**Product:** a household machine that washes, dries and sanitises a pair of shoes

**Who and why**
- Families and runners with muddy or smelly trainers. The washing machine knocks shoes out of shape, and air drying takes a day.

**What it must do**
- Take one pair at a time, for feet 250 to 290 mm long, up to 1 kg per shoe when wet.
- Clean sole, sides and upper without tumbling. Whatever touches the shoe presses with about 5 N, as a careful hand does.
- Dry the inside as well as the outside, with air of 50 °C at most.
- Go from dirty to dry in under two hours.

**Where it stands**
- On a hall or utility-room shelf: at most 500 mm wide, 520 mm deep and 620 mm high, without the mains plug.
- At most 16 kg empty, so that one person can place it.
- No plumbing. It carries at least 1.5 l of usable water, and the user fills and empties it by hand.
- 230 V household socket, at most 800 W, with a detachable cord (IEC 60320 C13 connector).

**Safety**
- Household appliance safety to IEC 60335-1.
- Opening the door stops motion, heating and sanitising. The shoes can be taken out during a power cut.
- The air that leaves the machine is safe to breathe in a closed hall.

**Life and business**
- 1,000 cycles: about three a week for six to seven years.
- 20,000 machines a year.
- Shop price about €500; factory cost at most €180, tooling aside.

---

## What a pair of shoes asks for

A shoe for a 290 mm foot is about 310 mm long and 110 mm wide. It weighs 1 kg wet and is wiped with 5 N. It needs water and touch on the outside, and warm air on the inside.

If each shoe keeps 150 g of water, drying takes 0.3 kg × 2.4 MJ/kg = 0.72 MJ, or 24 minutes of 500 W. The air brings less: warmed from 20 to 50 °C, the 28 m³/h that the exhaust fan moves at most carry about 280 W, so drying takes 43 minutes or more. A 500 W heater and a 150 W supply make 650 W, or about 670 W with the supply's losses.

## Standing the shoes on their heels

| Question | Losing option | Why it loses | Choice |
|---|---|---|---|
| How the shoes turn | Lying flat | Each sweeps a 330 mm circle; two need 660 mm, over the 500 allowed | Toe up, axes 180 mm apart |
| How they are wiped | An arm for each shoe | Twice the axes, against the €180 | One arm behind both, with 240 mm of traverse |
| Water | Used once | 1.1 l/min for 15 min is 16.5 l, against 1.5 l | Circulated through a filter |
| Lift drive | Inside the chamber | Motor, screw and rods stand in spray | Dry rear bay, with a neck through a lipped slot |
| Tub | Welded stainless sheet | 36 screw bosses would be separate parts | One PP moulding |

Each shoe hangs on a hollow last that enters its opening from the front, so the sole faces the arm. Turning the holder presents the other sides.

The rollers are 70 mm long and lift 300 mm, so they sweep heights from 99.5 to 469.5 mm. The lasts end at 434. At the top of its travel the beam's lid is at 542, under a roof at 544.5; this sets the 552 mm cabinet.

The door opening runs from 132 to 492 mm. A holder clears its spindle after 25 mm of lift and then spans 135 to 459, which leaves 33 mm above the last for the shoe's toe.

## Holders that turn and blow

A worm gear motor of 1 N m and 10 rpm drives 20 teeth into 40. That gives 5 rpm and, after losses, 1.5 N m. Wiping at 80 mm from the axis needs 5 N × 0.08 m = 0.4 N m plus seal drag. The worm is the brake.

A push of 5 N at the toe acts 371 mm above the upper bearing: 1.9 N m. Over bearing centres 14.5 mm apart that is about 130 N, and 670 N at the traverse's 26 N peak: light for a 6805, which bears some 2.6 kN at rest. The bearing seats are in plastic that warms during drying, so a steel retainer also holds the outer ring.

The spindle's 20 mm bore carries the drying air. Sixteen 6 mm vents in each last give 452 mm², more than the bore's 314. A flap valve keeps water out. If it fails, a weir in the duct keeps water off the heater and leads it to the leak probe.

## An arm that presses softly

| Axis | Needs | Has |
|---|---|---|
| Lift | About 17 N weight; its centre up to 120 mm ahead of bushes 46 mm apart adds some 18 N friction, plus the slot's lips | 60 N at 40 mm/s |
| Traverse | 5 N, 160 mm ahead of the rear rod on bushes 28 mm apart: 11 N friction; tilt and weight add about 4 N, so some 20 N in all | 18 N rated, 26 N peak |
| Swing | 5 N × 0.125 m = 0.63 N m | 0.7 N m × 51/17, less losses; rated 1.5 N m |
| Rollers | 5 N × 0.5 × 23 mm = 0.06 N m plus seals | 0.55 N m × 22/64 = 0.19 N m for the pair, at 220 rpm |

The lift's 60 N on a 4 mm lead takes about 0.11 N m at 35% efficiency; the NEMA 17 motor holds 0.55 at rest. What it gives at the 600 rpm of 40 mm/s must be read from its torque curve.

Springs in the swing wheel make the touch soft. Two of the four work in each direction, at 6.9 N/mm and a radius of 15 mm. The rollers then press with 5 N at about 9° of give and 6.8 N at the 13° stop. An angle sensor in the link, facing a magnet on the post and compared with the motor's encoder, tells the force.

One motor drives both rollers, which saves a motor and its driver.

## Water from the side walls

Between the tub and the cabinet's outer face lie 23 mm that would otherwise stay almost empty. A flat tank fits there on each side, 6 mm proud, and holds about 2.4 l to the brim. The waste sensor calls "full" at (409 − 64)/470 × 2.4 ≈ 1.75 l. The clean tank gives 2.1 l down to its "empty" sensor, so the waste tank sets the limit.

Six fan jets, each with a 0.38 mm² opening, pass about 1.1 l/min at 0.6 bar. In the venturi's 1.2 mm throat this water runs at 16 m/s. Its 1.3 bar of velocity pressure draws in air and cleaning solution, if the outlet cone recovers more than half of it. This must be measured before release.

## Ozone stays inside

Ozone reaches where rollers can't, but the room may see only 0.05 ppm. The exhaust fan therefore draws through a catalyst and must move more air than the drying blower supplies. Then the arm's slot leaks only inward. Both flows are still to be measured, with shoes on and the catalyst fitted.

Three 12 N magnets hold the door against a soft gasket that pushes with about 20 N all round, half of it at the hinges. A switch in the lock feeds a relay that cuts axes, pumps, ozone and heater. A cord in the left tank's finger scoop draws the bolt without power.

## Materials and processes at 20,000 a year

| Pieces | Material | Process and what it asks |
|---|---|---|
| Front, sides, top, plinth | ABS | Moulded; gate scars on hidden or rear edges |
| Rear cover, board cover | ABS V0 | Moulded |
| Door panel, light guide | PC | Panel moulded over the guide |
| Door frame | PC-ABS | Moulded, with pins for the hinge holes |
| Tub, tub floor, tanks, holders, jets | PP | Moulded; tanks and holders in two welded halves |
| Spray rails | PP | Extruded tube, drilled |
| Beam, slide, link | PP-GF30 | Moulded with ribs; the link's bearing seat bored |
| Drive deck, air duct | PBT-GF30 V0 | Moulded; the deck's bearing seats bored |
| Gears | Acetal, PA6 | Moulded; gates away from the teeth |
| Cartridge | HDPE | Blown |
| Chassis, rear frame, shelf | Galvanised DX51D | Stamped; frame and shelf bent |
| Spindles, guide rods | Stainless 304 | Turned; spindle seats ground |
| Swing post, roller shafts | Stainless 303 | Turned and milled |
| Slot lips | Silicone | Extruded, cut |
| Flat gaskets | Foam | Die-cut |

Motors, pumps, valves, blowers, heater, supply, bearings and seals are bought. The volume pays for the moulds, and the cost aim favours moulded tub, beam and gears over metal ones.

## Cables and hoses

Braided 6 × 9 mm hoses sit on clipped barbs. The arm's cables hang in a loop behind the tub and cross the neck; the head's cable then rolls on a tray above the belt and goes down the hollow swing post.

## Building it from the floor up

1. Pumps, valves and venturi go on the chassis, then the tub floor with its drives and plinth.
2. The rear frame follows with arm, supply and main board.
3. The tub is lowered over the arm; its slot is open at the foot.
4. Lock, front panel, filter, holders, door, sides, top and rear cover close it.

Tanks, cartridge, filter and holders come out by hand. Four screws free the rear cover for service.

## Check against the brief

| Target | Verdict |
|---|---|
| 500 × 520 × 620 mm | Met: 432 × 458 × 552, over tanks, door crown and cartridge |
| 16 kg | 14 kg by estimate; to be weighed |
| Feet 250–290 mm, 1 kg | One last covers the range; fit to be tested. 1 kg loads the bearings less than the push, as its centre lies well within 190 mm of the axis |
| Sole, sides, upper | To be tested; heel back and toe tip face down and up, and are splashed at most, which misses the brief. Wiping them takes a further axis, against the €180: will the buyer accept a splash there, and a hand brush for mud? |
| About 5 N | Missed when the push runs along the link, as it does with both rollers head-on to the shoe: the springs don't give, and the traverse can press well above 5 N. Before release the arm must also give along the link, at about 5 N; the push is then to be tested |
| 50 °C | Heater is pulsed to a duct sensor; to be tested |
| Two hours | To be tested; drying alone takes 43 minutes or more |
| 1.5 l | Met: 1.75 l |
| 230 V, 800 W, C13 cord | Met: about 670 W, C14 inlet |
| Door stops work; opens without power | Relay and cord do both, but if the heater's solid-state relay fails closed, heating goes on: a contact in its mains lead must open with the door too |
| IEC 60335-1, safe air | To be tested; ozone is unmeasured at the outlet and at a door opened by cord in mid-cycle |
| 1,000 cycles | To be tested; about 250 h for the brushed motors |
| €180 | Not costed, which must be done before release; served by one arm, one roller motor, PP tub and moulded gears |

These are the weak spots:
- While the rollers press sideways, the traverse works above its rated 18 N, though within its 26 N peak. This stays open: it needs a motor rated for at least 20 N.
- Lift, traverse and swing have no brakes; screw friction and detent hold the lift. Its 17 N turn the screw with at most 0.011 N m; the motor's detent must be confirmed above that.
- The rollers sag by an estimated 1.6 mm, which leaves about 8 mm between motor cover and tub floor.
- The arm's axes can together reach walls and lasts, so the controller must limit them.

The model that follows still wipes head-on with an arm that is stiff along the link, and has no cure for heel and toe. I hold back its release until the push, the traverse motor and the heater's door contact are settled, the open tests and the costing are done, and the buyer has answered on heel and toe.

design.py (build123d, millimetres) builds the pieces and their assembly, and ends with product, the parts list, where each made piece names the folder of its shop programs. Part 1 of 5:

FILE: design.py
"""Shoe washing, drying and sanitizing robot: two turning shoe holders and a three-axis roller arm in a cabinet."""
import math
from functools import cache

from build123d import *


# ---- Mouldings and fasteners
WALL, THIN, LEAD_IN, SEAT_CHAMFER = 2.5, 2.0, 4, 0.5
DRAFT, DEEP_DRAFT = 1.0, 0.6  # degrees, on short and on deep walls
SHUT_DRAFT = 5  # degrees, on the edges of notches, where the mould's halves shut on each other
INSIDE_R, THIN_R, RIB_R = WALL / 2, THIN / 2, 0.6  # inside corners between walls, between thin walls, and at the roots of ribs
GATE_ROOM = 0.8  # for a gate's scar
GRIP = 0.06  # a seat in a moulding is this much smaller than the metal part that is pressed into it; those of ball bearings are bored
SEAL_T, SEAL_GAP = 2, 1.35  # flat gaskets of closed-cell foam, free and fitted
SLEEVE_GRIP = 0.5  # a hole is this much smaller than the ribbed rubber sleeve of a sensor
SEAL_SQUEEZE = (SEAL_T - SEAL_GAP) / 2
PILOT = {2.2: 1.8, 2.9: 2.3, 3.5: 2.8, 4.2: 3.3}  # hole for each size of screw for plastics
BOSS = {2.2: 5.0, 2.9: 6.5, 3.5: 8.0, 4.2: 8.6}  # boss round that hole
CLEAR = {2.2: 2.6, 2.9: 3.3, 3: 3.4, 3.5: 3.9, 4: 4.5}  # clearance holes
CLINCH_HOLE = {3: 4.2, 4: 5.4}  # sheet holes for self-clinching nuts and standoffs
HEAD = {2.2: (4.2, 1.8), 2.9: (5.5, 2.4), 3: (5.6, 2.4), 3.5: (6.6, 2.9), 4: (8.0, 3.1)}  # pan heads: across, high
SUNK_HEAD, SUNK_HOLE = 6.72, 3.8  # countersink and hole for ISO 10642 M3

# ---- Cabinet
WIDTH, HEIGHT, CORNER_R = 420, 552, 28
DEPTH = 420
PLINTH_H, WAIST_W, WAIST_R = 50, 390, 20
FLARE = [(11.8, 1), (13, 6.5), (11.8, 12), (6.5, 17.5), (3.5, 25), (1.3, 37), (0, PLINTH_H)]  # out from the waist, height: bead, cove, flank
FLARE_INSIDE = [(10.7, -1), (10.5, 4.5), (10.4, 10), (4.4, 16), (1, 24.5), (-1.2, 36.5), (-2.3, PLINTH_H - WALL)]
TOP_EDGE, TOP_BEVEL, BOTTOM_EDGE_R = 4, 2, 2.5
PANEL_TOP = HEIGHT - TOP_EDGE
PANEL_H, PANEL_MID = PANEL_TOP - PLINTH_H, (PANEL_TOP + PLINTH_H) / 2
SEAM = DEPTH / 2 - CORNER_R + 1  # front panel and rear cover end this far from the middle
TONGUE, HOOK_X = 5, 196  # tongues of the side panels and hooks of the top
FOOT_H, CHASSIS_T, CHASSIS_W = 5, 1.0, 410
CHASSIS_TOP = FOOT_H + CHASSIS_T
PLINTH_SCREWS = [(x, y) for x in (-199, 199) for y in (-150, 150)] + [(0, -199), (0, 199)]
FOOT_INSET = 14  # each foot stands close beside one of the plinth's side bosses, which bring the cabinet's weight down
FEET = [(x - math.copysign(FOOT_INSET, x), y) for x, y in PLINTH_SCREWS if x]
POSTS, POST_TOP = [(x, y) for x in (-168, 168) for y in (-120, 100)], 68  # carry the tub floor

# ---- Tanks: clean water at the left, waste water at the right
TANK_H, TANK_PROUD = 470, 6
TANK_W, TANK_R, TANK_SUNK, TANK_SEAM = 300, 20, 16, -4
POCKET = -TANK_SUNK  # floor of the side panel's pocket
TANK_PLAY, TANK_HEADROOM = 1.2, 3.5  # at each side and on top; the tank stands on the pocket's ledge
FILLER_X, FILLER_W, FILLER_L, FILLER_R = -7.25, 11.5, 250, 2  # the opening in its top, for filling, pouring and a bottle brush
DOCK_Z, DOCK_D, DOCK_DEEP, NOSE_D = -222, 8, 8, 7.6  # from the tank's middle; socket for the nose of its valve
TANK_SENSE, RELEASE = (138, -100), (158, 100)  # the waste tank's magnet and reed switch; the door's emergency release
REED_OFFSET = 7  # the magnet faces one end of the reed, as its middle is blind to a pole
TANK_MAGNETS = [(y, z) for z in (205, -175) for y in (-110, 110)]
KEEPER_D, KEEPER_H, KEEPER_L = 11, 1.5, 9.5  # flat screw heads in the tank, which the magnets draw
TANK_SPRUE = (35, 35)  # the scar on the tank's back stands in a dimple of the pocket's floor
TANK_TIES = [(y, z) for y in (-75, 0, 75) for z in (-160, -80, 0, 80, 150)]

# ---- Door; its pieces are built about the middle of the opening, in the cabinet's front face
DOOR_W, DOOR_H, DOOR_R, DOOR_Z = 320, 390, 58, 312
DOOR_SIDE_R, DOOR_END_R, CROWN_R, CROWN = 3750, 5000, 2600, 26  # bow of the edges; crown of the face
DOOR_GAP, PANE, RIM, REBATE = 3, 3.0, 2.8, 1.5
FRAME_FACE = -DOOR_GAP - WALL  # front face of the door frame
OPENING_W, OPENING_H, OPENING_R = 290, 360, 45
GASKET_T, GASKET_W, GASKET_SQUEEZE, GASKET_BEAD = 5, 4, 1.4, 1.2  # soft foam, 14 kPa at a quarter, on a narrow bead: under 20 N at the catch
TAB, TAB_X, TAB_T, TAB_BOW, TAB_LEAN = 46, -77, 2, 5, -2.5
TAB_PEGS = [(TAB_X - 14, 187), (TAB_X + 14, 187)]
HINGE_X, HINGE_Y, HINGE_ZS, DOOR_SWING = 153.5, -10, (-120, 120), 95
LEAF_T, LEAF_W, LEAF_REACH, LEAF_EYE = 2, 8, 20, 3.2
LEAF_FOOT, LEAF_FOOT_W, LEAF_SHOULDER, LEAF_HOLES = 24, 21, 7, [(0.5, -10), (12.5, -10), (6.5, -19.5)]
STAY_PIN, STAY_Z, STAY_L, STAY_W, STUD_D, STUD_L = (63.5, 7), -187.2, 175, 10, 5, 8  # the stay that stops the open door
TRACK_Y, TRACK_FRONT, TRACK_BACK, TRACK_SEAT = 10, 3, 16.5, 12.5  # the slotted track in which its stud runs
TRACK_XS, TRACK_TAB, TRACK_DROP = (-128, 25, 36, 47), 14, 9.5  # the track's screws, in two tabs that are bent down
DOOR_SCREWS = [(x, z) for x in (-151.5, 151.5) for z in (-75, 75)] + [(0, -187), (0, 187)]  # outside the gasket
STRIKER_X, BOLT_Y, BOLT_TRAVEL = -152.6, 7, 9
CATCH_X, KEEPER_X, CATCH_ZS, CATCH_D, CATCH_H = -152.6, -153.8, (-61, 38, 60), 8, 3  # three magnets of 12 N hold the door shut
PIN_D, PIN_L, KNUCKLES, PIN_GROOVE, PIN_CLIP_T = 3, 11, 8.6, 2.3, 0.6  # the hinges' slip pins, with E-clips DIN 6799 2.3
LOCK_X, LOCK_EARS, LOCK_SEAT = -157.5, (-48, 22), 13
DOOR_CABLE = (152.5, 40)
FRONT_SCREWS = [(x, DOOR_Z + z) for x in (-133, 133) for z in (-178, 178)]  # behind the door's rim
POWER_KEY_Z, KEY_Z, KEY_PITCH, CAPTION_Z, RULE_ZS = 131, 109, 25.5, 99, (90, 120)
DIGIT_XS, DIGIT_Z, DIGIT_W, DIGIT_H, STROKE = (-24, 5, 26), 64, 16, 30, 2.6
COLON, STATUS = [(-9.5, 50), (-9.5, 62)], (-43, 79)
DISPLAY_Z, DISPLAY_W, DISPLAY_H, DISPLAY_SEAT = 92, 176, 104, -12  # its board
DISPLAY_HOLES = [(x, z) for x in (-83, 83) for z in (-42, 42)]
TOUCH_D, TOUCH_BORE, TOUCH_FREE, TOUCH_FITTED = 15, 9, 4.5, 3.7  # conductive foam rings between electrodes and keys
BOARD_T = 1.6

# ---- Tub
TUB_W, TUB_FRONT, TUB_BACK, TUB_R = 374, -192, 118, 18
TUB_LEDGE, TUB_RIM, TUB_TOP, TUB_EDGE_R = 100, 110, 547, 10
TUB_EARS = [(x, y) for x in (-178, 178) for y in (TUB_FRONT - 5.5, TUB_BACK + 5.5)]
SUMP_Y, SUMP_D, SUMP_RIM, SUMP_FLOOR, FLOOR_FALL = -160, 40, 84, 60, 1.0
SUMP_MOUTH_R = 1.5  # makes room for the round under the filter's flange
SUMP_PORTS = [(-9, -155), (9, -155)]
RAILS, RAIL_D, RAIL_BORE, RAIL_FOOT, RAIL_LENGTH, RAIL_FEED, RAIL_SINK = [(-164, -169), (164, -169)], 14, 8, 92, 448, 81, 11
JET_ZS, JET_SEAT_D = (100, 200, 300), 6  # above the rail's foot; upright fans of 90 degrees, which meet on the shoe
JET_BORE, JET_DOME, JET_VEE, JET_VEE_ANGLE = 1, 1.6, 1.4, 44  # a V-slot opens the bore's dome by 0.38 mm2: 1.1 l/min in all at 0.6 bar
HOSE_D, SPIGOT_D, SPIGOT_BORE, BARB_D, BARB_L = 9, 7, 4.5, 7.6, 3  # barbed spigots for braid-reinforced hose 6 x 9, 10 bar
TAIL_STUB, TAIL_L = 2.5, 10.5  # hose tails, set into the mouldings on which a barb would be an undercut
SLOT_W, LIP_T, SLOT_BEAD = 22, 1.0, (2, 1)  # the arm's slot in the back wall; the lips hook behind a bead along its edges
SILL_W, SILL_D = SLOT_W - 0.6, 10  # the floor's sill fills the slot's foot, and the lips stand on it
BACK_SEAT = 126  # plane on which the tub's rear bosses end
REAR_SCREWS = [(x, z) for x in (-150, 150) for z in (170, 520)]
TIE_SCREWS, TIE_Y = [(-66, 533), (66, 533)], 121
LAMP_Z, LAMP_W, LAMP_H, LAMP_SEAT, LAMP_SCREWS = 521, 110, 16, -191, (-66, 66)
VENT_X, VENT_Z, VENT_W, VENT_H, VENT_BLOWER_Z, VENT_BLOWER_Y, OZONE_Z = 119, 360, 84, 250, 440, 121, 368
VENT_SCREWS, OZONE_SCREWS = [(VENT_X, VENT_Z + z) for z in (-131, 131)], [(VENT_X + x, OZONE_Z) for x in (-30, 30)]
VENT_CABLES = [(VENT_X - 20, VENT_BLOWER_Z), (VENT_X - 10, OZONE_Z)]
EXHAUST, CATALYST_D, CATALYST_L = (-132, 465), 50, 18
WRAP_BORE, WRAP_L = CATALYST_D - 0.2, CATALYST_L + 1
CATALYST_Y = BACK_SEAT - 6
FAN_Y = CATALYST_Y + WRAP_L  # the exhaust fan draws more than the drying blower gives, so that air only leaks inward
EXHAUST_END = FAN_Y + CATALYST_L
EYES, EYE_D, AIR_PROBE, PROBE_D = [(-90, 185), (90, 185)], 12, (-95, 400), 6
CARTRIDGE, CARTRIDGE_W, CARTRIDGE_H, CARTRIDGE_L, CARTRIDGE_PROUD = (-120, 82), 56, 36, 66, 12
NECK_D, NECK_L, NECK_DROP = 14, 9, 8
DOCK_SCREWS = [(CARTRIDGE[0] + x, z) for x, z in ((13, 118), (0, 142), (-13, 118))]
INLET, INLET_CUT = (125, 95), (27.5, 47.5)  # cut-out for an IEC 60320 C14 inlet module

# ---- Holder drives and drying air
HOLDER_X, HOLDER_Y, HOLDER_Z = 90, -105, 110
HOLDERS = [(-HOLDER_X, HOLDER_Y), (HOLDER_X, HOLDER_Y)]
SPINDLE_D, AIR_BORE, SPINDLE_FOOT, SPINDLE_TOP = 25, 20, 43, 134
COLLAR_D, COLLAR_FLATS, COLLAR_Z, FLATS_TOP, COLLAR_TOP, SPINDLE_SEAL_Z = 28, 26, 72, 78, 98, 101
KEYWAY_Z, KEYWAY_W, SOCKET_PLAY = 122, 5, 0.15  # two keys in the holder's socket stand in slots of the spindle
O_RING_Z, O_RING_BORE, O_RING_CORD, O_GROOVE_W = 116, 22, 2.5, 3.4
SOCKET_MOUTH, SOCKET_GROOVE = 26.2, 26.5  # the O-ring snaps into a groove behind the socket's mouth, and keeps the holder on
CHECK_VALVE_L, HOLDER_DRAIN = 20, 5  # what enters the vents stops on a flap in the spindle's top, and runs out by two notches into the tub
HOLDER_MODULE, HOLDER_TEETH, PINION_TEETH, GEAR_FACE, HOLDER_GEAR_Z = 1.5, 40, 20, 8, 70
WORM_Y = HOLDER_Y + HOLDER_MODULE * (HOLDER_TEETH + PINION_TEETH) / 2
WORM_HOLES = [(x, y) for x in (-9, 9) for y in (-8, 25)]
RETAINER_T, RETAINER_W, RETAINER_YS = 2, 31, (12, 43)  # the plate that keeps a spindle's bearings in their seat; its ends, from the spindle
RETAINER_BORE, RETAINER_NOTCH = 34, 13  # it lies on the outer ring alone, and clears the pinion's hub
DECK_Z, DUCT_FLOOR, DUCT_W, DUCT_L, TRUNK_W, TRUNK_END = 64, 32, 52, 232, 84, 70
DECK_TOP = DECK_Z + WALL
DECK_SCREWS = [(s * x, y) for s in (-1, 1) for x, y in ((48, -137), (128, HOLDER_Y), (48, -72), (48, 60))]
INDEX_X, HEATER_Y, BLOWER_Y, BLOWER_EARS, BLOWER_EAR_Z = 55, -48, 26, [(31, -31), (-31, 31)], 8
WEIR_Y, WEIR_H, DUCT_DRAIN = -67, 12, 5  # should a flap fail, the water drips out onto the leak probe, and stays off the heater
HEATER_CABLE, BLOWER_CABLE, DUCT_PROBE = (26, HEATER_Y), (28, 12), (25, -95)
SOCKET_H = SPINDLE_TOP - HOLDER_Z
HOLDER_ROWS = [  # height, middle, half depth, half width of the last, for feet of 250 to 290
    (25, 0, 13, 13), (33, 4, 15, 13), (41, 16, 19, 13), (49, 31, 19, 13), (58, 43, 16, 13), (68, 48, 13.5, 13), (80, 47, 14, 13.5),
    (92, 40, 17, 14.5), (106, 26, 21, 17), (123, 11, 24, 22), (147, 1, 25, 28), (163, -2.5, 24.3, 30.7), (180, -5, 23, 33),
    (200, -7, 21, 35), (220, -9, 19, 36), (240, -10.7, 17.4, 35.4), (258, -12, 16, 34), (274, -13, 14.5, 31.5), (288, -14, 13, 28),
    (308, -15, 10, 20), (319, -15, 7, 13), (324, -15, 5, 8)]
HOLDER_VENTS, HOLDER_VENT_D = [(1 - 1.8 * k, 146 + 15 * k) for k in range(8)], 6

# ---- Arm; beam, slide and link are built about the swing axis
LIFT_Y, LIFT_TO_TRAVERSE, TRAVERSE_TO_SWING, LINK_L = 138, 65, 35, 125  # the rollers reach 7 past the holders' axes
POST_Y = LIFT_Y - LIFT_TO_TRAVERSE - TRAVERSE_TO_SWING
LIFT_RANGE, TRAVERSE_RANGE, SWING_RANGE, LIFT_NOW, BEAM_LOWEST = 300, 240, 90, 280, 194
BEAM_Z = BEAM_LOWEST + LIFT_NOW
FRAME_T, FRAME_W, FRAME_Y, FRAME_TOP, FRAME_FLANGE, FRAME_FOOT, FRAME_TAB = 1.5, 146, 168.5, 544.5, 12, 24, 19
FRAME_BACK, FRAME_FEET = FRAME_Y + FRAME_T, [(-50, 155), (50, 155)]
SHELF_T, SHELF_W, SHELF_Z, SHELF_FLANGE, SHELF_SCREWS = 1.5, 136, 159, 25, [(-58, 143), (58, 143)]
LIFT_ROD_D, LIFT_ROD_X, LIFT_ROD_L, ROD_THREAD = 10, 55, FRAME_TOP - FRAME_T - SHELF_Z, 9
LIFT_RODS = [(-LIFT_ROD_X, LIFT_Y), (LIFT_ROD_X, LIFT_Y)]
SCREW_X, SCREW_Y, SCREW_LEAD, SCREW_L, NUT_HOLES = 28, 143.5, 4, 385, (-8, 8)
NEMA17, NEMA17_HOLES, NEMA14, NEMA14_HOLES, NEMA_PILOT = 42.3, 31, 35, 26, 22
CAP_EARS, LIFT_HOME, BUFFER_D, BUFFER_BORE, BUFFER_L = [(-12, -12), (12, 12)], (-34, 138), 16, 9.8, 14
BEAM_L, BEAM_W, BEAM_H, BEAM_R, BEAM_WALL, BEAM_SLOT = 354, 92, 46, 8, 2.6, (269, 28)
SPINE_W, SPINE_H, SPINE_PITCH, SPINE_RIB = 17, 36.4, 17.6, 1.3  # the girder behind the trough, whose diagonal ribs bear the arm's tilting moment
BEAM_BACK = BEAM_W / 2 + SPINE_W
NECK_W, NECK_KEEL, CARRIAGE_Y, CARRIAGE_H, GUIDE_DROP = 14, 12, (86, 117), 34, 20
LID_SCREWS, LID_WELL, ROD_POST_X = [(x, y) for x in (-167, 167) for y in (-36.5, 53.5)], 3, 148.5
TRAY_X, TRAY_FRONT, TRAY_T, TRAY_RIM, TRAY_FENCE = (-146, 122), 7, 1.6, 2.4, 48  # the tray on which the head's cable rolls
TRAVERSE_ROD_D, TRAVERSE_ROD_L, TRAVERSE_ROD_Z, ROD_SEAT_X, SLIDE_L = 8, 300, 10.5, 140.5, 36
ROD_FLOAT = 0.4  # the front rod finds its own place by this much either way
PULLEY_X, IDLER_X, BELT_Y, BELT_Z, BELT_W, BELT_PITCH, PULLEY_TEETH = 156, -154, 27.5, 28, 6, 2, 20
PULLEY_R = PULLEY_TEETH * BELT_PITCH / (2 * math.pi)
BELT_BACK, BELT_LAND, BELT_TOOTH, BELT_TOOTH_W = 0.38, 0.25, 0.75, 1.15  # round-tooth belt of 2 mm pitch, about its pitch line
BELT_SEAT = BELT_Z - PULLEY_R - BELT_BACK
BRACKET_T, BRACKET_SEAT, BRACKET_FOOT, BRACKET_HOLE_Y = 1.2, 7.5, 14.5, 9
TRAVERSE_MOTOR_Y, IDLER_Y, MOTOR_FEET, IDLER_FEET = 13, 22.5, (-12, 12), (-9, 9)
CLAMP_SCREWS, TRAVERSE_HOME, HOME_SEAT, SLIDE_FOOT, SLIDE_TOP = [(-6, 19), (6, 19)], (-136, -19), 7, 8.5, 23
LINK_GAP, LINK_RIM, LINK_FLOOR, LINK_BOTTOM, LINK_WALL, LINK_POST = 2, -THIN - SEAL_GAP, -16.5, -19, 3, -11
LINK_TAIL_R, LINK_HEAD_R, COVER_TAIL_R, COVER_HEAD_R, COVER_BOTTOM = 31, 16, 22, 17.4, -94
NOSE_R, NOSE_Y = 24, -LINK_L - 10.5  # the head lies 7 or more inside the rollers, and is hollow between them
ARM_MODULE, SUN_TEETH, SWING_TEETH, DRIVE_TEETH, ROLLER_TEETH, ROLLER_SPREAD, ARM_GEAR_Z = 1, 51, 17, 64, 22, 34, -12.7
THINNING, DRIVE_THINNING = 0.075, 0.175  # of each tooth, in modules; the drive gear leaves room for the roller gears to swell in the damp
SWING_MOTOR_Y = -ARM_MODULE * (SUN_TEETH + SWING_TEETH) / 2
ROLLER_CENTRES = ARM_MODULE * (DRIVE_TEETH + ROLLER_TEETH) / 2
ROLLER_X = ROLLER_CENTRES * math.sin(math.radians(ROLLER_SPREAD))
ROLLER_MOTOR_Y = -LINK_L + ROLLER_CENTRES * math.cos(math.radians(ROLLER_SPREAD))
ROLLERS = [(-ROLLER_X, -LINK_L), (ROLLER_X, -LINK_L)]
PLANETARY_HOLES = [(7.8, 7.8), (-7.8, 7.8), (-7.8, -7.8), (7.8, -7.8)]
COVER_SCREWS, NOSE_SCREW = [(-24, -26), (24, -26), (-24, -60), (24, -60)], (0, -LINK_L - 1.7)
HEAD_BOARD_D, HEAD_BOARD_SEAT, HEAD_BOARD_HOLES = 37, -25.5, [(-14, 4), (14, 4)]
POST_D, POST_BORE, POST_FOOT, POST_TIP, POST_FLATS, POST_THREAD = 12, 8, -24.5, 32, 10, 9.5  # the head cable's plug passes the bore endwise
POST_COLLAR_D, POST_COLLAR, POST_COLLAR_FLATS, HUB_FOOT = 14.5, (-14, -2), 12.5, -11
CLIP_T, CLIP_GROOVE, CLIP_GROOVE_W = 1, 11.5, 1.1  # circlip DIN 471 12 x 1
WASHER_D, WASHER_T = 18, 1
RING_MAGNET_D, RING_MAGNET_H = 16, 4  # flush with the post's foot, close beside the angle sensor
SPRING_R, SPRING_D, SPRING_WIRE, SPRING_FITTED, SPRING_FREE, SPRING_Z, PADDLE = 15, 5.5, 0.8, 10, 10.7, -8.2, 3
SHAFT_D, SHAFT_FLAT, SHAFT_TOP, SHAFT_FOOT, GEAR_HUB_Z, GEAR_HUB_H = 6, 5.5, -2.6, -62, -15.5, 11
ROLLER_D, ROLLER_L, ROLLER_TOP, CORE_D, FOAM_D, CORE_HUB, ROLLER_BOSS = 46, 70, -22.5, 24, 45, 10, -40
CORE_DRAINS, CORE_DRAIN_R, CORE_DRAIN_L, CORE_DRAIN_W = 3, 7.5, 6.5, 2.4  # slots in the core's web let the wash water out of its upper cup
SLEEVE_BORE, SHAFT_DRILL, SHAFT_DRILL_DEPTH, SHAFT_THREAD = 43, 2.5, 10, 7  # the shaft's foot is tapped M3

# ---- Water system and electrics
HOSE_Z, PUMPS, PUMP_PORT, PUMP_FEET = 20, [(-153, 30), (134, 30)], 11, (15, 75)
VALVE, VALVE_FEET, DOSING, DOSING_FEET = (-72, -25), (-10, 10), (-112, 100), (0, 35)
VENTURI, VENTURI_L, VENTURI_FEET, THROAT, BRANCH = (-164, -20), 80, (-17, -43), -30, -58
THROAT_D, CLIP_D, CLIP_L = 1.2, 10.6, 6  # the venturi's throat; spring band clips on the hoses
STUB_D, STUB_BARB, STUB_L, STUB_CLIP_D, STUB_CLIP_L = 4, 4.6, 13, 6.8, 4  # barbed stubs and clips for the dosing tube 3 x 5
AIR_VALVE_D, AIR_VALVE_SOCKET, AIR_VALVE_X, VALVE_CLIP_D = 7, 8, 5.5, 8  # the air valve is clipped on such a stub too
LEAK_PROBE, LEVEL_Y, LEVEL_ZS = (60, -122), 138, (125, 409)  # clean tank empty, waste tank full
SUPPLY_Z, SUPPLY_HOLES = 225, [(x, z) for x in (-38.5, 38.5) for z in (-58.5, 58.5)]
RELAY_Z, RELAY_HOLES, EARTH, CHASSIS_EARTH = 85, (-23.8, 23.8), (58, 60), (95, 155)
MAIN_Z, MAIN_W, MAIN_H, STANDOFF_L, COVER_H = 420, 130, 190, 8, 33
MAIN_HOLES = [(x, z) for x in (-38, 38) for z in (-88, 0, 88)]
BOARD_COVER_SCREWS = [(0, -104), (0, 104)]


# ---------------------------------------------------------------- sketches and features
PLANES = {"Z": Plane.XY, "Y": Plane.XZ, "X": Plane.YZ}


def rect(w, h, r=0, *at):
    with BuildSketch() as sketch:
        with Locations(*(at or [(0, 0)])):
            RectangleRounded(w, h, r) if r else Rectangle(w, h)
    return sketch.sketch


def discs(d, *at):
    with BuildSketch() as sketch:
        with Locations(*(at or [(0, 0)])):
            Circle(d / 2)
    return sketch.sketch


def slots(length, width, *at, turn=0):
    with BuildSketch() as sketch:
        with Locations(*(at or [(0, 0)])):
            SlotOverall(length, width, rotation=turn)
    return sketch.sketch


def oblong(d, run, at):
    """A round, drawn out along x."""
    return slots(d + run, d, at) if run else discs(d, at)


def flatted(d, across, both=False):
    """A round with a flat toward +x, or with two flats."""
    with BuildSketch() as sketch:
        Circle(d / 2)
        with Locations((0 if both else across / 2 - d / 2 - 0.5, 0)):
            Rectangle(across if both else across + 1, d + 2, mode=Mode.INTERSECT)
    return sketch.sketch


def polar(r, degrees, about=(0, 0)):
    return about[0] + r * math.cos(math.radians(degrees)), about[1] + r * math.sin(math.radians(degrees))


def wrapped(*circles):
    """The outline of a band drawn round circles (x, y, r), given counter-clockwise; one with a negative radius presses in from outside."""
    pairs = list(zip(circles, circles[1:] + circles[:1]))
    normals = [math.degrees(math.atan2(b[1] - a[1], b[0] - a[0]) - math.acos((a[2] - b[2]) / math.dist(a[:2], b[:2]))) for a, b in pairs]
    with BuildSketch() as sketch:
        with BuildLine():
            for (a, b), before, after in zip(pairs, normals[-1:] + normals, normals):
                if a[2] > 0:
                    CenterArc(a[:2], a[2], before, (after - before) % 360)
                else:
                    RadiusArc(polar(a[2], before, a), polar(a[2], after, a), -a[2])
                Line(polar(a[2], after, a), polar(b[2], after, b))
        make_face()
    return sketch.sketch


def pockets(rib, *triangles):
    """The rooms between ribs that run along the sides of triangles; their corners are rounded."""
    with BuildSketch() as sketch:
        for corners in triangles:
            a, b, c = map(Vector, corners)
            sides, turn = [(b - c).length, (c - a).length, (a - b).length], (b - a).cross(c - a).Z
            middle, inner = (a * sides[0] + b * sides[1] + c * sides[2]) / sum(sides), abs(turn) / sum(sides)
            centres = [middle + (corner - middle) * (1 - (rib / 2 + 1) / inner) for corner in ((a, b, c) if turn > 0 else (c, b, a))]
            add(wrapped(*[(centre.X, centre.Y, 1) for centre in centres]))
    return sketch.sketch


def gear(module, teeth, thinning=THINNING):
    """Involute teeth of 20 degrees, thinned for backlash; the first tooth points along +x."""
    pitch, pressure = module * teeth / 2, math.radians(20)
    base, root, tip = pitch * math.cos(pressure), pitch - 1.25 * module, pitch + module

    def half_tooth(r):
        roll = math.acos(min(base / r, 1))
        return math.degrees((math.pi / 2 - thinning) / teeth + math.tan(pressure) - pressure - math.tan(roll) + roll)

    start, step = max(base, root), 360 / teeth
    flank = [(r, half_tooth(r)) for r in (start, (start + 2 * pitch + tip) / 4, tip)]
    with BuildSketch() as sketch:
        with BuildLine():
            for k in range(teeth):
                for side in (-1, 1):
                    ThreePointArc(*[polar(r, k * step + side * half) for r, half in flank])
                    if start > root:
                        Line(*[polar(r, k * step + side * flank[0][1]) for r in (root, start)])
                Line(*[polar(tip, k * step + side * flank[2][1]) for side in (-1, 1)])
                Line(polar(root, k * step + flank[0][1]), polar(root, (k + 1) * step - flank[0][1]))
        make_face()
    return sketch.sketch


def pad(sketch, start, end, draft=DRAFT, along="Z", mode=Mode.ADD):
    """Extrudes a sketch from start to end along an axis; the draft narrows it on the way."""
    axis = Vector(*(float(along == k) for k in "XYZ"))
    faces = [Pos(axis * start) * (PLANES[along] * face) for face in sketch.faces()]
    faces = [face if face.normal_at().dot(axis) * (end - start) > 0 else -face for face in faces]
    extrude(faces, amount=abs(end - start), taper=draft, mode=mode)


def cut(sketch, start, end, draft=0, along="Z"):
    pad(sketch, start, end, draft, along, Mode.SUBTRACT)


def inside_corners(piece, level, way="+Z"):
    """The edges at which walls, ribs and bosses rise, in a given way, from the floors at a level."""
    axis = Vector(*(float(way[0] + "1") * (way[1] == k) for k in "XYZ"))
    heights = [(face, face.center().dot(axis) - level * sum(axis)) for face in piece.faces()]
    floor = {edge for face, height in heights if abs(height) < 0.001 and face.normal_at().dot(axis) > 0.999 for edge in face.edges()}
    return ShapeList(edge for face, height in heights if height > 0.001 for edge in face.edges() if edge in floor)


def recess(sketch, mouth, floor, r, draft=DRAFT):
    """The room of pockets along z, with rounded floors."""
    with BuildPart() as room:
        pad(sketch, mouth, floor, draft)
        fillet(room.edges().group_by(Axis.Z)[0 if floor < mouth else -1], r)
    return room.part


def rounded(sketch, r):
    with BuildSketch() as smooth:
        add(sketch)
        fillet(smooth.vertices(), r)
    return smooth.sketch


def bosses(points, root, tip, screw, depth, along="Z"):
    """Bosses for screws for plastics, with their pilot holes."""
    pad(discs(BOSS[screw], *points), root, tip, DRAFT, along)
    cut(discs(PILOT[screw], *points), tip, tip + math.copysign(depth, root - tip), 0.5, along)


def seats(d, points, mouth, shoulder, along="Z"):
    """Straight seats for bearings, bushes and seals, each with a lead-in."""
    cut(discs(d, *points), mouth, shoulder, 0, along)
    cut(discs(d + 2 * SEAT_CHAMFER, *points), mouth, mouth + math.copysign(SEAT_CHAMFER, shoulder - mouth), 45, along)


def spigots(points, root, tip, along, bore=SPIGOT_BORE, d=SPIGOT_D, barb_d=BARB_D):
    barb = tip + math.copysign(BARB_L, root - tip)
    pad(discs(d, *points), root, barb, 0, along)
    pad(discs(barb_d, *points), barb, tip, 11, along)
    if bore:
        cut(discs(bore, *points), tip, root, 0, along)


def dock(at, mouth, along):
    """The socket for a self-closing valve's nose, with a lead-in; a bridge over its outlet carries the pin that opens the valve."""
    floor = mouth - DOCK_DEEP
    cut(discs(DOCK_D + 2.4, at), mouth, mouth - 2.5, 26, along)
    cut(discs(DOCK_D, at), mouth, floor + 2.5, 0, along)
    cut(discs(DOCK_D, at), floor + 2.5, floor, DRAFT, along)
    cut(discs(SPIGOT_BORE, at), floor, floor - WALL, 0, along)
    pad(rect(SPIGOT_BORE + 0.5, 1.4, 0, at), floor, floor - WALL, 0, along)
    pad(discs(1.4, at), floor, floor + 4, DRAFT, along)


def webs(points, root, tip, along="Z"):
    """Thin ribs that tie a group of bosses, given counter-clockwise, to each other."""
    pad(wrapped(*[(*at, 1.7) for at in points]) - wrapped(*[(*at, 0.2) for at in points]), root, tip, 0.5, along)


def turned(*profile, mode=Mode.ADD):
    """Revolves a closed profile of (radius, z) about Z."""
    with BuildSketch(Plane.XZ) as section:
        Polygon(*profile, align=None)
    revolve(section.sketch, Axis.Z, mode=mode)


def tube(d, bore, length):
    with BuildPart() as piece:
        pad(discs(d), 0, length, 0)
        cut(discs(bore), 0, length)
    return piece.part


def shifted(points, dx=0, dy=0):
    return [(x + dx, y + dy) for x, y in points]


def square(pitch, about=(0, 0)):
    return [(about[0] + x * pitch / 2, about[1] + y * pitch / 2) for x in (-1, 1) for y in (-1, 1)]


def bent_section(points, t):
    """The section of a sheet along a middle line, bent to an inside radius of one thickness."""
    with BuildLine() as middle:
        FilletPolyline(*points, radius=1.5 * t)
    with BuildSketch() as section:
        add(middle.line.wires()[0].offset_2d(t / 2, side=Side.LEFT, closed=True).edges())
        make_face()
        add(middle.line.wires()[0].offset_2d(t / 2, side=Side.RIGHT, closed=True).edges())
        make_face()
    return section.sketch


# ---------------------------------------------------------------- cabinet
def flare(profile, inner, corner_r=0.0):
    """A profile of three arcs, closed at 'inner' from the middle and swept round the plinth's four sides; corner_r rounds it under bead and ledge."""
    points = shifted(profile, WAIST_W / 2)
    with BuildSketch(Plane.XZ) as outline:
        with BuildLine():
            Polyline(points[-1], (inner, points[-1][1]), (inner, points[0][1]), points[0])
            for k in (0, 2, 4):
                ThreePointArc(*points[k:k + 3])
        make_face()
        if corner_r:
            fillet([outline.vertices().sort_by_distance((points[k][0], points[k][1], 0))[0] for k in (2, -1)], corner_r)
    reach, corners = WAIST_W / 2 - WAIST_R, []
    section = Pos(-reach, 0, 0) * outline.sketch.face()
    for turn in (0, 90, 180, 270):
        corners += [Rot(0, 0, turn) * Pos(reach, reach, 0) * Solid.revolve(section, 90, Axis.Z),
                    Rot(0, 0, turn) * Pos(reach, -reach, 0) * Solid.extrude(section, (0, 2 * reach, 0))]
    return corners[0].fuse(*corners[1:])


@cache
def make_plinth():
    window = WAIST_W / 2 - 13  # the pumps stand in the open middle
    with BuildPart() as room:
        add(flare(FLARE_INSIDE, window - 1, INSIDE_R))
        cut(discs(BOSS[2.9], *PLINTH_SCREWS), PLINTH_H - 1, CHASSIS_TOP, 0.5)
    with BuildPart() as plinth:
        add(flare(FLARE, window))
        add(room.part, mode=Mode.SUBTRACT)
        cut(discs(PILOT[2.9], *PLINTH_SCREWS), CHASSIS_TOP, CHASSIS_TOP + 10, 0.5)
        pad(rect(30, 24, 5, *[(x + math.copysign(4, x), y) for x, y in POSTS]), PLINTH_H - WALL, PLINTH_H, 0)
        cut(rect(18, 16, 0, (0, 7 - WAIST_W / 2)), PLINTH_H, PLINTH_H - GATE_ROOM)  # the front panel's gate scar slides in here
        pad(discs(14, *POSTS), PLINTH_H, POST_TOP)
        cut(discs(9.4, *POSTS), PLINTH_H - WALL, POST_TOP - WALL, DRAFT)
        cut(discs(CLEAR[3.5], *POSTS), POST_TOP - WALL, POST_TOP)
    return plinth.part


CHASSIS_M4 = (FRAME_FEET + [(x, y + d) for x, y in PUMPS for d in PUMP_FEET] + [(VALVE[0] + d, VALVE[1]) for d in VALVE_FEET]
              + [(DOSING[0], DOSING[1] + d) for d in DOSING_FEET])
VENTURI_SCREWS = [(VENTURI[0], VENTURI[1] + d) for d in VENTURI_FEET]
CHASSIS_VENTS = [(x, y) for x in (-27, 27) for y in range(-10, 131, 10)]  # intake under the blower


@cache
def make_chassis():
    with BuildPart() as chassis:
        pad(rect(CHASSIS_W, CHASSIS_W, 30), 0, CHASSIS_T, 0)
        cut(discs(CLEAR[2.9], *PLINTH_SCREWS, *VENTURI_SCREWS), 0, CHASSIS_T)
        cut(discs(CLEAR[4], *CHASSIS_M4), 0, CHASSIS_T)
        cut(discs(CLINCH_HOLE[4], CHASSIS_EARTH), 0, CHASSIS_T)
        cut(slots(46, 5, *CHASSIS_VENTS), 0, CHASSIS_T)
    return chassis.part


def end_shell(side):
    """The shallow cup, with two of the upright corners, from which front panel (-1) and rear cover (+1) are made."""
    with BuildPart() as room:
        pad(rect(WIDTH - 2 * WALL, DEPTH - 2 * WALL, CORNER_R - WALL), 0, HEIGHT, 0)
        pad(rect(WIDTH + 9, PANEL_H - WALL - THIN, 0, (0, PANEL_MID + (WALL - THIN) / 2)), side * (SEAM - 0.5), side * DEPTH, DEEP_DRAFT, "Y", Mode.INTERSECT)
        fillet([e for k in (0, -1) for e in room.faces().sort_by(Axis.Z)[k].edges() if abs(e.center().Y) > SEAM + 1], INSIDE_R)
        cut(rect(8, THIN, 0, *[(x, z) for x in (-200.3, 200.3) for z in (90, 230, 370, 510)]), side * DEPTH / 2, side * SEAM, 0.5, "Y")  # back the tongues
    with BuildPart() as shell:
        pad(rect(WIDTH, DEPTH, CORNER_R), 0, HEIGHT, 0)
        pad(rect(WIDTH + 9, PANEL_H, 0, (0, PANEL_MID)), side * SEAM, side * DEPTH, DEEP_DRAFT, "Y", Mode.INTERSECT)
        fillet([e for e in shell.faces().sort_by(Axis.Z)[0].edges() if abs(e.center().Y) > SEAM + 1], BOTTOM_EDGE_R)
        add(room.part, mode=Mode.SUBTRACT)
    return shell.part


def opening(grow, z=0):
    return rect(OPENING_W + 2 * grow, OPENING_H + 2 * grow, OPENING_R + grow, (0, z))


DOOR_KEEPERS = [(KEEPER_X, DOOR_Z + z) for z in CATCH_ZS]


@cache
def make_front_panel():
    face = -DEPTH / 2
    with BuildPart() as panel:
        add(end_shell(-1))
        pad(discs(10.5, *FRONT_SCREWS), face + WALL, face + 5.5, DRAFT, "Y")
        cut(discs(6.3, *FRONT_SCREWS), face, face + 3, DRAFT, "Y")
        cut(discs(CLEAR[2.9], *FRONT_SCREWS), face, face + 6, 0, "Y")
        cut(opening(3.6, DOOR_Z), face, face + 6, 0, "Y")
        cut(rect(180, 12, 1, (-9, DOOR_Z + STAY_Z + 1)), face, face + WALL, 0, "Y")  # the stay passes behind the door's rim
        cut(rect(14, 4, 1, *[(HINGE_X - 2.3, DOOR_Z + z) for z in HINGE_ZS]), face, face + WALL, 0, "Y")
        cut(rect(14, 6, 1, (STRIKER_X + 1.5, DOOR_Z)), face, face + WALL, 0, "Y")
        cut(slots(14, 9, *shifted(DOOR_KEEPERS, 2.5)), face, face + WALL, 0, "Y")
        cut(rect(14, 8, 3, (DOOR_CABLE[0] - 2, DOOR_Z + DOOR_CABLE[1])), face, face + WALL, 0, "Y")
    return panel.part


def grille(d, about):
    """Slots that fill a round opening."""
    with BuildSketch() as sketch:
        for z in range(-18, 19, 6):
            with Locations((about[0], about[1] + z)):
                SlotOverall(round(math.sqrt(d * d - 4 * z * z)) - 4, 3)
    return sketch.sketch


SLEEVE_END = DEPTH / 2 + CARTRIDGE_PROUD - CARTRIDGE_L  # floor of the cartridge's sleeve
NECK = (CARTRIDGE[0], CARTRIDGE[1] - NECK_DROP)
DOCK_MOUTH = SLEEVE_END - NECK_L - 0.5
DOCK_SEAT = DOCK_MOUTH - DOCK_DEEP - 2 * WALL
DOCK_TIP = DOCK_SEAT - 10


@cache
def make_rear_cover():
    face = DEPTH / 2
    with BuildPart() as cover:
        add(end_shell(1))
        pad(discs(15, *REAR_SCREWS), face - WALL, BACK_SEAT, DEEP_DRAFT, "Y")
        cut(discs(11, *REAR_SCREWS), face, BACK_SEAT + WALL, DEEP_DRAFT, "Y")
        cut(discs(CLEAR[3.5], *REAR_SCREWS), BACK_SEAT + WALL, BACK_SEAT, 0, "Y")
        pad(rect(CARTRIDGE_W + 6, CARTRIDGE_H + 6, 13, CARTRIDGE), face - WALL, SLEEVE_END - WALL, DEEP_DRAFT, "Y")
        cut(rect(CARTRIDGE_W + 2, CARTRIDGE_H + 2, 11, CARTRIDGE), face, SLEEVE_END, DEEP_DRAFT, "Y")
        cut(discs(NECK_D + 3, NECK), SLEEVE_END, SLEEVE_END - WALL, 0, "Y")
        pad(discs(CATALYST_D + 4, EXHAUST), face - WALL, EXHAUST_END + 0.5, 0.5, "Y")
        cut(discs(CATALYST_D - 0.6, EXHAUST), EXHAUST_END + 0.5, face - WALL, 0.5, "Y")
        fillet([e for e in inside_corners(cover, face - WALL, "-Y") if abs(e.center().X) < WIDTH / 2 - CORNER_R], THIN_R)
        fillet(inside_corners(cover, SLEEVE_END, "+Y") + inside_corners(cover, BACK_SEAT + WALL, "+Y"), THIN_R)
        cut(grille(CATALYST_D - 2, EXHAUST), face, face - WALL, 0, "Y")
        cut(slots(44, 3, *[(x, z + k * 7) for x in (-26, 26) for z in (170, 440) for k in range(10)]), face, face - WALL, 0, "Y")
        cut(rect(*INLET_CUT, 1, INLET), face, face - WALL, 0, "Y")
    return cover.part


@cache
def make_cartridge_dock():
    """Hangs on the tub's back wall, so that its hose is fitted, and stays on, with the rear cover off."""
    def outline(inset):
        return wrapped((*NECK, 11 - inset), *[(*at, 6.5 - inset) for at in DOCK_SCREWS])

    plate = DOCK_SEAT + WALL
    with BuildPart() as holder:
        pad(outline(0), DOCK_SEAT, plate + 7, DRAFT, "Y")
        cut(outline(THIN), plate + 7, plate, DRAFT, "Y")
        pad(discs(DOCK_D + 5, NECK), plate, DOCK_MOUTH, DRAFT, "Y")
        pad(discs(4.8, NECK), DOCK_SEAT, DOCK_TIP, DRAFT, "Y")  # for the dosing pump's suction tube
        cut(discs(2.6, NECK), DOCK_TIP, plate, 0.5, "Y")
        dock(NECK, DOCK_MOUTH, "Y")
        cut(discs(CLEAR[2.9], *DOCK_SCREWS), DOCK_SEAT, plate, 0, "Y")
    return holder.part


def tank_outline(grow=0.0):
    return rect(TANK_W + 2 * grow, TANK_H + 2 * grow, TANK_R + grow)


def pocket_outline(grow=0.0):
    ledge = 0.05 - TANK_SEAM * math.tan(math.radians(DRAFT))  # with its draft, the ledge bears the tank at its seam
    return rect(TANK_W + 2 * (TANK_PLAY + grow), TANK_H + TANK_HEADROOM + ledge + 2 * grow, TANK_R + grow, (0, (TANK_HEADROOM - ledge) / 2))


def filler(grow=0.0, x=FILLER_X):
    """Longest at the tank's seam, from which its ends lean in."""
    left, right, seam = x - FILLER_W / 2 + FILLER_R, x + FILLER_W / 2 - FILLER_R, FILLER_L / 2 - FILLER_R
    far = seam - (right - left) * math.tan(math.radians(SHUT_DRAFT))
    return wrapped(*[(*at, FILLER_R + grow) for at in ((left, -far), (right, -seam), (right, seam), (left, far))])


DOCK_END, SCOOP_FLOOR = POCKET - DOCK_DEEP - WALL - TAIL_STUB, -10.5


@cache
def make_side_panel():
    """Its outer face lies at x = 0."""
    half, back = SEAM - 0.2, POCKET - WALL
    with BuildPart() as panel:
        pad(rect(2 * half, PANEL_H), -WALL, 0, 0, "X")
        for side in (-1, 1):  # tongues that tuck into front panel and rear cover
            pad(rect(WALL, PANEL_H - 12, 0, (side * (half - WALL / 2), 0)), -WALL, -3.4, 0, "X")
            pad(rect(WALL + TONGUE, PANEL_H - 12, 0, (side * (half + (TONGUE - WALL) / 2), 0)), -3.4, -5.5, 0, "X")
        pad(rect(2 * half - 1, WALL, 0, (0, (WALL - PANEL_H) / 2)), -WALL, -22, 0.5, "X")
        pad(pocket_outline(2.6), -WALL, back, DRAFT, "X")
        pad(rect(TANK_W + 35, 85, 14.5, (0, 120)), -WALL, SCOOP_FLOOR - WALL, DRAFT, "X")  # finger scoops
        cut(pocket_outline(), 0, POCKET, DRAFT, "X")
        cut(rect(TANK_W + 30, 80, 12, (0, 120)), 0, SCOOP_FLOOR, DRAFT, "X")
        fillet(inside_corners(panel, POCKET, "+X") + inside_corners(panel, SCOOP_FLOOR, "+X"), INSIDE_R)
        fillet([e for e in inside_corners(panel, -WALL, "-X") if e.length > 2 * WALL], THIN_R)
        fillet(inside_corners(panel, -3.4, "+X"), RIB_R)
        pad(discs(14, *TANK_MAGNETS), back, POCKET - 5, DRAFT, "X")
        cut(discs(10.1, *TANK_MAGNETS), POCKET, POCKET - 3, 0, "X")
        pad(discs(16, TANK_SPRUE), back, back - GATE_ROOM, 45, "X")
        cut(discs(12, TANK_SPRUE), POCKET, POCKET - GATE_ROOM, 45, "X")
        cut(discs(2.2, RELEASE), SCOOP_FLOOR, SCOOP_FLOOR - WALL, 0, "X")
        pad(discs(DOCK_D + 5, (0, DOCK_Z)), back, DOCK_END, DRAFT, "X")
        dock((0, DOCK_Z), POCKET, "X")
        cut(discs(SPIGOT_D + 0.1, (0, DOCK_Z)), DOCK_END, DOCK_END + TAIL_STUB, 0, "X")
    return panel.part


@cache
def make_top():
    """Its rim's underside lies at z = 0."""
    under = TOP_EDGE - WALL
    with BuildPart() as top:
        pad(rect(WIDTH, DEPTH, CORNER_R), 0, TOP_EDGE, 0)
        chamfer(top.edges().group_by(Axis.Z)[-1], TOP_BEVEL)
        cut(rect(WIDTH - 10, DEPTH - 10, CORNER_R - 5), 0, under)
        pad(rect(WIDTH - 8, 1.5, 0, *[(0, y) for y in (-120, -40, 40, 120)]), under, -0.5, 0)
        pad(rect(THIN, 320, 0, (-206.2, 0), (206.2, 0)), under, -6)  # skirts inside the side panels
        for x in (-HOOK_X, HOOK_X):  # hooks under the flanges of front panel and rear cover
            for side in (-1, 1):
                pad(rect(10, 10, 0, (x, side * (SEAM + 2.3))), under, 0, 0)
                pad(rect(10, WALL, 0, (x, side * (SEAM - 1.45))), 0, -2.3, 0)
                pad(rect(10, WALL + TONGUE, 0, (x, side * (SEAM + 1.05))), -2.3, -4.7, 0)
    return top.part


@cache
def make_tank_face():
    with BuildPart() as room:
        pad(tank_outline(-THIN), TANK_SEAM, TANK_PROUD - THIN, 2, "X")
        fillet(room.edges().group_by(Axis.X)[-1], 3)
    with BuildPart() as face:
        pad(tank_outline(), TANK_SEAM, TANK_PROUD, 2, "X")
        fillet(face.edges().group_by(Axis.X)[-1], 5)
        add(room.part, mode=Mode.SUBTRACT)
        cut(filler(), TANK_H / 2 - 4, TANK_H / 2)
    return face.part


SENSE_SEAT = 4 - TANK_SUNK

@cache
def make_tank_back():
    back = -TANK_SUNK
    with BuildPart() as tank:
        pad(tank_outline(), TANK_SEAM, back, DRAFT, "X")
        fillet(tank.edges().group_by(Axis.X)[0], 3)
        pad(tank_outline(-THIN - 0.05), TANK_SEAM, TANK_SEAM + 1.5, 2, "X")  # the shear joint's tongue
        cut(tank_outline(-THIN - 1.1), TANK_SEAM + 1.5, back + THIN, DRAFT, "X")
        pad(discs(10, *TANK_TIES), back + THIN, TANK_PROUD - THIN, 2, "X")  # hollow ties, welded to the face
        cut(discs(6.4, *TANK_TIES), back, TANK_PROUD - 2 * THIN, 2, "X")
        cut(filler(), TANK_H / 2 - 4, TANK_H / 2)
        pad(discs(12.8, TANK_SENSE), back + THIN, SENSE_SEAT + THIN, DRAFT, "X")  # a well and a blind boss for the magnet
        pad(discs(5.6, TANK_SENSE), SENSE_SEAT + THIN, SENSE_SEAT + 8, DRAFT, "X")
        cut(discs(8.8, TANK_SENSE), back, SENSE_SEAT, DRAFT, "X")
        cut(discs(PILOT[2.2], TANK_SENSE), SENSE_SEAT, SENSE_SEAT + 6, 0.5, "X")
        pad(discs(KEEPER_D + 4.4, *TANK_MAGNETS), back + THIN, back + THIN + KEEPER_H, DRAFT, "X")
        pad(discs(BOSS[4.2], *TANK_MAGNETS), back + THIN, back + KEEPER_L + 4.5, DRAFT, "X")  # blind bosses
        cut(discs(KEEPER_D + 0.4, *TANK_MAGNETS), back, back + KEEPER_H, 0, "X")
        cut(discs(PILOT[4.2], *TANK_MAGNETS), back + KEEPER_H, back + KEEPER_L + 2.5, 0.5, "X")
        pad(discs(14, (0, DOCK_Z)), back + THIN, back + 7, DRAFT, "X")
        cut(discs(10 - GRIP, (0, DOCK_Z)), back, back + 7, 0, "X")
    return tank.part


@cache
def make_tank_cap():  # a long plug with a pinhole vent
    with BuildPart() as cap:
        pad(filler(1.5, 0), 0, 1.5, 0)
        pad(filler(0.3, 0), 0, -4, 0)
        pad(filler(0.3, 0), -4, -5.5, 25)
        cut(filler(-1.7, 0), -5.5, 0, 2)
        cut(discs(1.4), 0, 1.5)
    return cap.part


def cartridge_outside(inset=0.0):
    with BuildPart() as bottle:
        pad(rect(CARTRIDGE_W - 2 * inset, CARTRIDGE_H - 2 * inset, 10 - inset), inset, CARTRIDGE_L - inset, 0, "Y")
        fillet(bottle.edges().group_by(Axis.Y)[0] + bottle.edges().group_by(Axis.Y)[-1], 3 - inset)
        pad(discs(NECK_D - 2 * inset, (0, -NECK_DROP)), inset, -NECK_L, 0, "Y")
    return bottle.part


@cache
def make_cartridge():
    """A blown bottle for the cleaning solution, shut by a self-closing valve in its neck; its shoulder lies at y = 0."""
    with BuildPart() as bottle:
        add(cartridge_outside())
        add(cartridge_outside(1), mode=Mode.SUBTRACT)
    return bottle.part


# ---------------------------------------------------------------- door
def door_outline(inset=0.0):
    with BuildSketch() as sketch:
        Rectangle(DOOR_W + 9, DOOR_H + 9)
        for side in (-1, 1):
            with Locations((side * (DOOR_W / 2 - DOOR_SIDE_R), 0)):
                add(Rot(0, 0, 90) * discs(2 * (DOOR_SIDE_R - inset)), mode=Mode.INTERSECT)
            with Locations((0, side * (DOOR_H / 2 - DOOR_END_R))):
                Circle(DOOR_END_R - inset, mode=Mode.INTERSECT)
        fillet(sketch.vertices(), DOOR_R - inset)
    return sketch.sketch


def crown(inset=0.0):
    """The ball of which the door's face is a cap."""
    return Pos(0, CROWN_R - CROWN, 0) * Solid.make_sphere(CROWN_R - inset)


KEYS = [((k - 2.5) * KEY_PITCH, KEY_Z) for k in range(6)]
TOUCH_KEYS = KEYS + [(0, POWER_KEY_Z)]
SEGMENTS_ACROSS = [(x, DIGIT_Z + k * DIGIT_H / 2) for x in DIGIT_XS for k in (-1, 0, 1)]
SEGMENTS_UPRIGHT = [(x + i * DIGIT_W / 2, DIGIT_Z + k * DIGIT_H / 4) for x in DIGIT_XS for i in (-1, 1) for k in (-1, 1)]


def lamp_windows(grow=0.0):
    """The mode keys' captions, two rules, status lamp and colon."""
    stroke = STROKE + grow
    with BuildSketch() as sketch:
        add(slots(18 + grow, stroke, *[(x, CAPTION_Z) for x, _ in KEYS]))
        add(slots(50 + grow, stroke, *[(0, z) for z in RULE_ZS]))
        add(discs(6 + grow, STATUS))
        add(slots(8 + grow, stroke, (STATUS[0], STATUS[1] - 8)))
        add(discs(3.4 + grow, *COLON))
    return sketch.sketch


def digit_windows():
    return slots(DIGIT_W - 4, STROKE, *SEGMENTS_ACROSS) + slots(DIGIT_H / 2 - 2, STROKE, *SEGMENTS_UPRIGHT, turn=90)


def display_windows():
    """Where the display shines through."""
    return discs(11, TOUCH_KEYS[-1]) + discs(9, *KEYS) + lamp_windows() + digit_windows()


HINGE_NOTCH = HINGE_Y - 5.1  # clears the leaf when the door is open


def door_notches():
    """Room in the panel's rim for the hinges with a way in for their pins, and for the tab: sketch and depth."""
    return [(rect(16, 28, 0, *[(HINGE_X + 2, z - math.copysign(5.3, z)) for z in HINGE_ZS]), HINGE_NOTCH),
            (rect(TAB + 1.2, 12, 0, (TAB_X, DOOR_H / 2)), FRAME_FACE - TAB_T - 0.1)]


@cache
def make_door_panel():
    with BuildPart() as room:
        pad(door_outline(RIM), -DOOR_GAP, -CROWN - 1, 2, "Y")
        add(crown(PANE), mode=Mode.INTERSECT)
        fillet(room.faces().filter_by(GeomType.SPHERE)[0].edges(), PANE / 2)
        pad(door_outline(REBATE), -DOOR_GAP, FRAME_FACE, 0, "Y")
        pad(rect(GATE_ROOM, 16, 0, (DOOR_W / 2 - REBATE, 0)), -DOOR_GAP, FRAME_FACE, 0, "Y")  # room for the frame's gate scar
        cut(rect(TAB - 6, 1.6, 0, (TAB_X, TAB_PEGS[0][1] - 5.5)), -CROWN, FRAME_FACE - TAB_T, 0.5, "Y")  # rib that clamps the tab
        cut(discs(BOSS[2.9] + 0.7, *DOOR_SCREWS), -CROWN, FRAME_FACE, DRAFT, "Y")
    with BuildPart() as panel:
        pad(door_outline(), -DOOR_GAP, -CROWN - 1, 2, "Y")
        add(crown(), mode=Mode.INTERSECT)
        fillet(panel.faces().filter_by(GeomType.SPHERE)[0].edges(), 3)
        add(room.part, mode=Mode.SUBTRACT)
        cut(display_windows(), -CROWN - 1, FRAME_FACE, 0, "Y")
        cut(discs(PILOT[2.9], *DOOR_SCREWS), FRAME_FACE, FRAME_FACE - 8, 0.5, "Y")
        for sketch, depth in door_notches():
            cut(sketch, -DOOR_GAP, depth, SHUT_DRAFT, "Y")
    return panel.part


BOARD_FACE = DISPLAY_SEAT - BOARD_T
GUIDE_W, GUIDE_H, GUIDE_T, MASK_T = 151, 97, 1.8, 1.2


@cache
def make_light_guide():
    """A plate of smoked, diffusing PC, over which the panel is moulded: its studs lie flush and tight in the windows, and are dark until lit."""
    with BuildPart() as studs:
        pad(display_windows(), BOARD_FACE, -CROWN - 1, 0, "Y")
        add(crown(), mode=Mode.INTERSECT)
        add(crown(PANE + 1), mode=Mode.SUBTRACT)
    with BuildPart() as hollows:  # the keys are cored from behind
        pad(discs(6.5, *TOUCH_KEYS), BOARD_FACE, -CROWN, DRAFT, "Y")
        add(crown(GUIDE_T), mode=Mode.INTERSECT)
    with BuildPart() as guide:
        pad(rect(GUIDE_W, GUIDE_H, 4, (0, DISPLAY_Z)), BOARD_FACE, -CROWN, 0, "Y")
        add(crown(PANE + GUIDE_T), mode=Mode.SUBTRACT)
        pad(discs(TOUCH_D + 0.6, *TOUCH_KEYS), -CROWN, BOARD_FACE - TOUCH_FITTED, DRAFT, "Y")  # flat seats for the touch rings
        add(crown(PANE), mode=Mode.INTERSECT)
        add(studs.part)
        add(hollows.part, mode=Mode.SUBTRACT)
    return guide.part


@cache
def make_light_mask():
    """Black, with a cell for each LED from the light guide down to the board's parts; the touch rings are the keys' cells."""
    foot, top, bottom = BOARD_FACE - 0.8, RULE_ZS[1] + 3, DISPLAY_Z - GUIDE_H / 2 + 1.5
    counters = [(x, DIGIT_Z + k * DIGIT_H / 4) for x in DIGIT_XS for k in (-1, 1)]
    with BuildPart() as plate:
        pad(rect(GUIDE_W - 1.4, top - bottom, 3, (0, (top + bottom) / 2)), foot, -CROWN, 0, "Y")
        add(crown(PANE + GUIDE_T + MASK_T), mode=Mode.SUBTRACT)
    with BuildPart() as mask:
        pad(lamp_windows(2.6), -CROWN + PANE, foot, DRAFT, "Y")
        pad(rect(DIGIT_W + 5.4, DIGIT_H + 5.4, 2, *[(x, DIGIT_Z) for x in DIGIT_XS]), -CROWN + PANE, foot, DRAFT, "Y")
        cut(rect(DIGIT_W - 5.2, DIGIT_H / 2 - 5.2, 1, *counters), foot, -CROWN + PANE, DRAFT, "Y")
        add(plate.part)
        add(crown(PANE + GUIDE_T), mode=Mode.INTERSECT)
        back = mask.faces().filter_by(GeomType.SPHERE).sort_by(SortBy.AREA)[-2]
        fillet([edge for wire in back.inner_wires() for edge in wire.edges()], 0.3)
        cut(lamp_windows() + digit_windows(), foot, -CROWN, DRAFT, "Y")
        cut(discs(TOUCH_D + 0.8, *KEYS), foot, -CROWN, 0, "Y")
    return mask.part


STRIKER_SEAT = BOLT_Y - LEAF_REACH + LEAF_T
STRIKER_SCREWS = [(STRIKER_X + x, -z) for x, z in LEAF_HOLES]
FORK_GAP, FORK_T = LEAF_T + 0.5, 2.2  # the two ears between which the stay is pinned
FORK_FOOT = STAY_Z - FORK_GAP / 2 - FORK_T
HINGE_RIBS = (-8.5, -3, 3, 8.5)  # from each leaf's middle
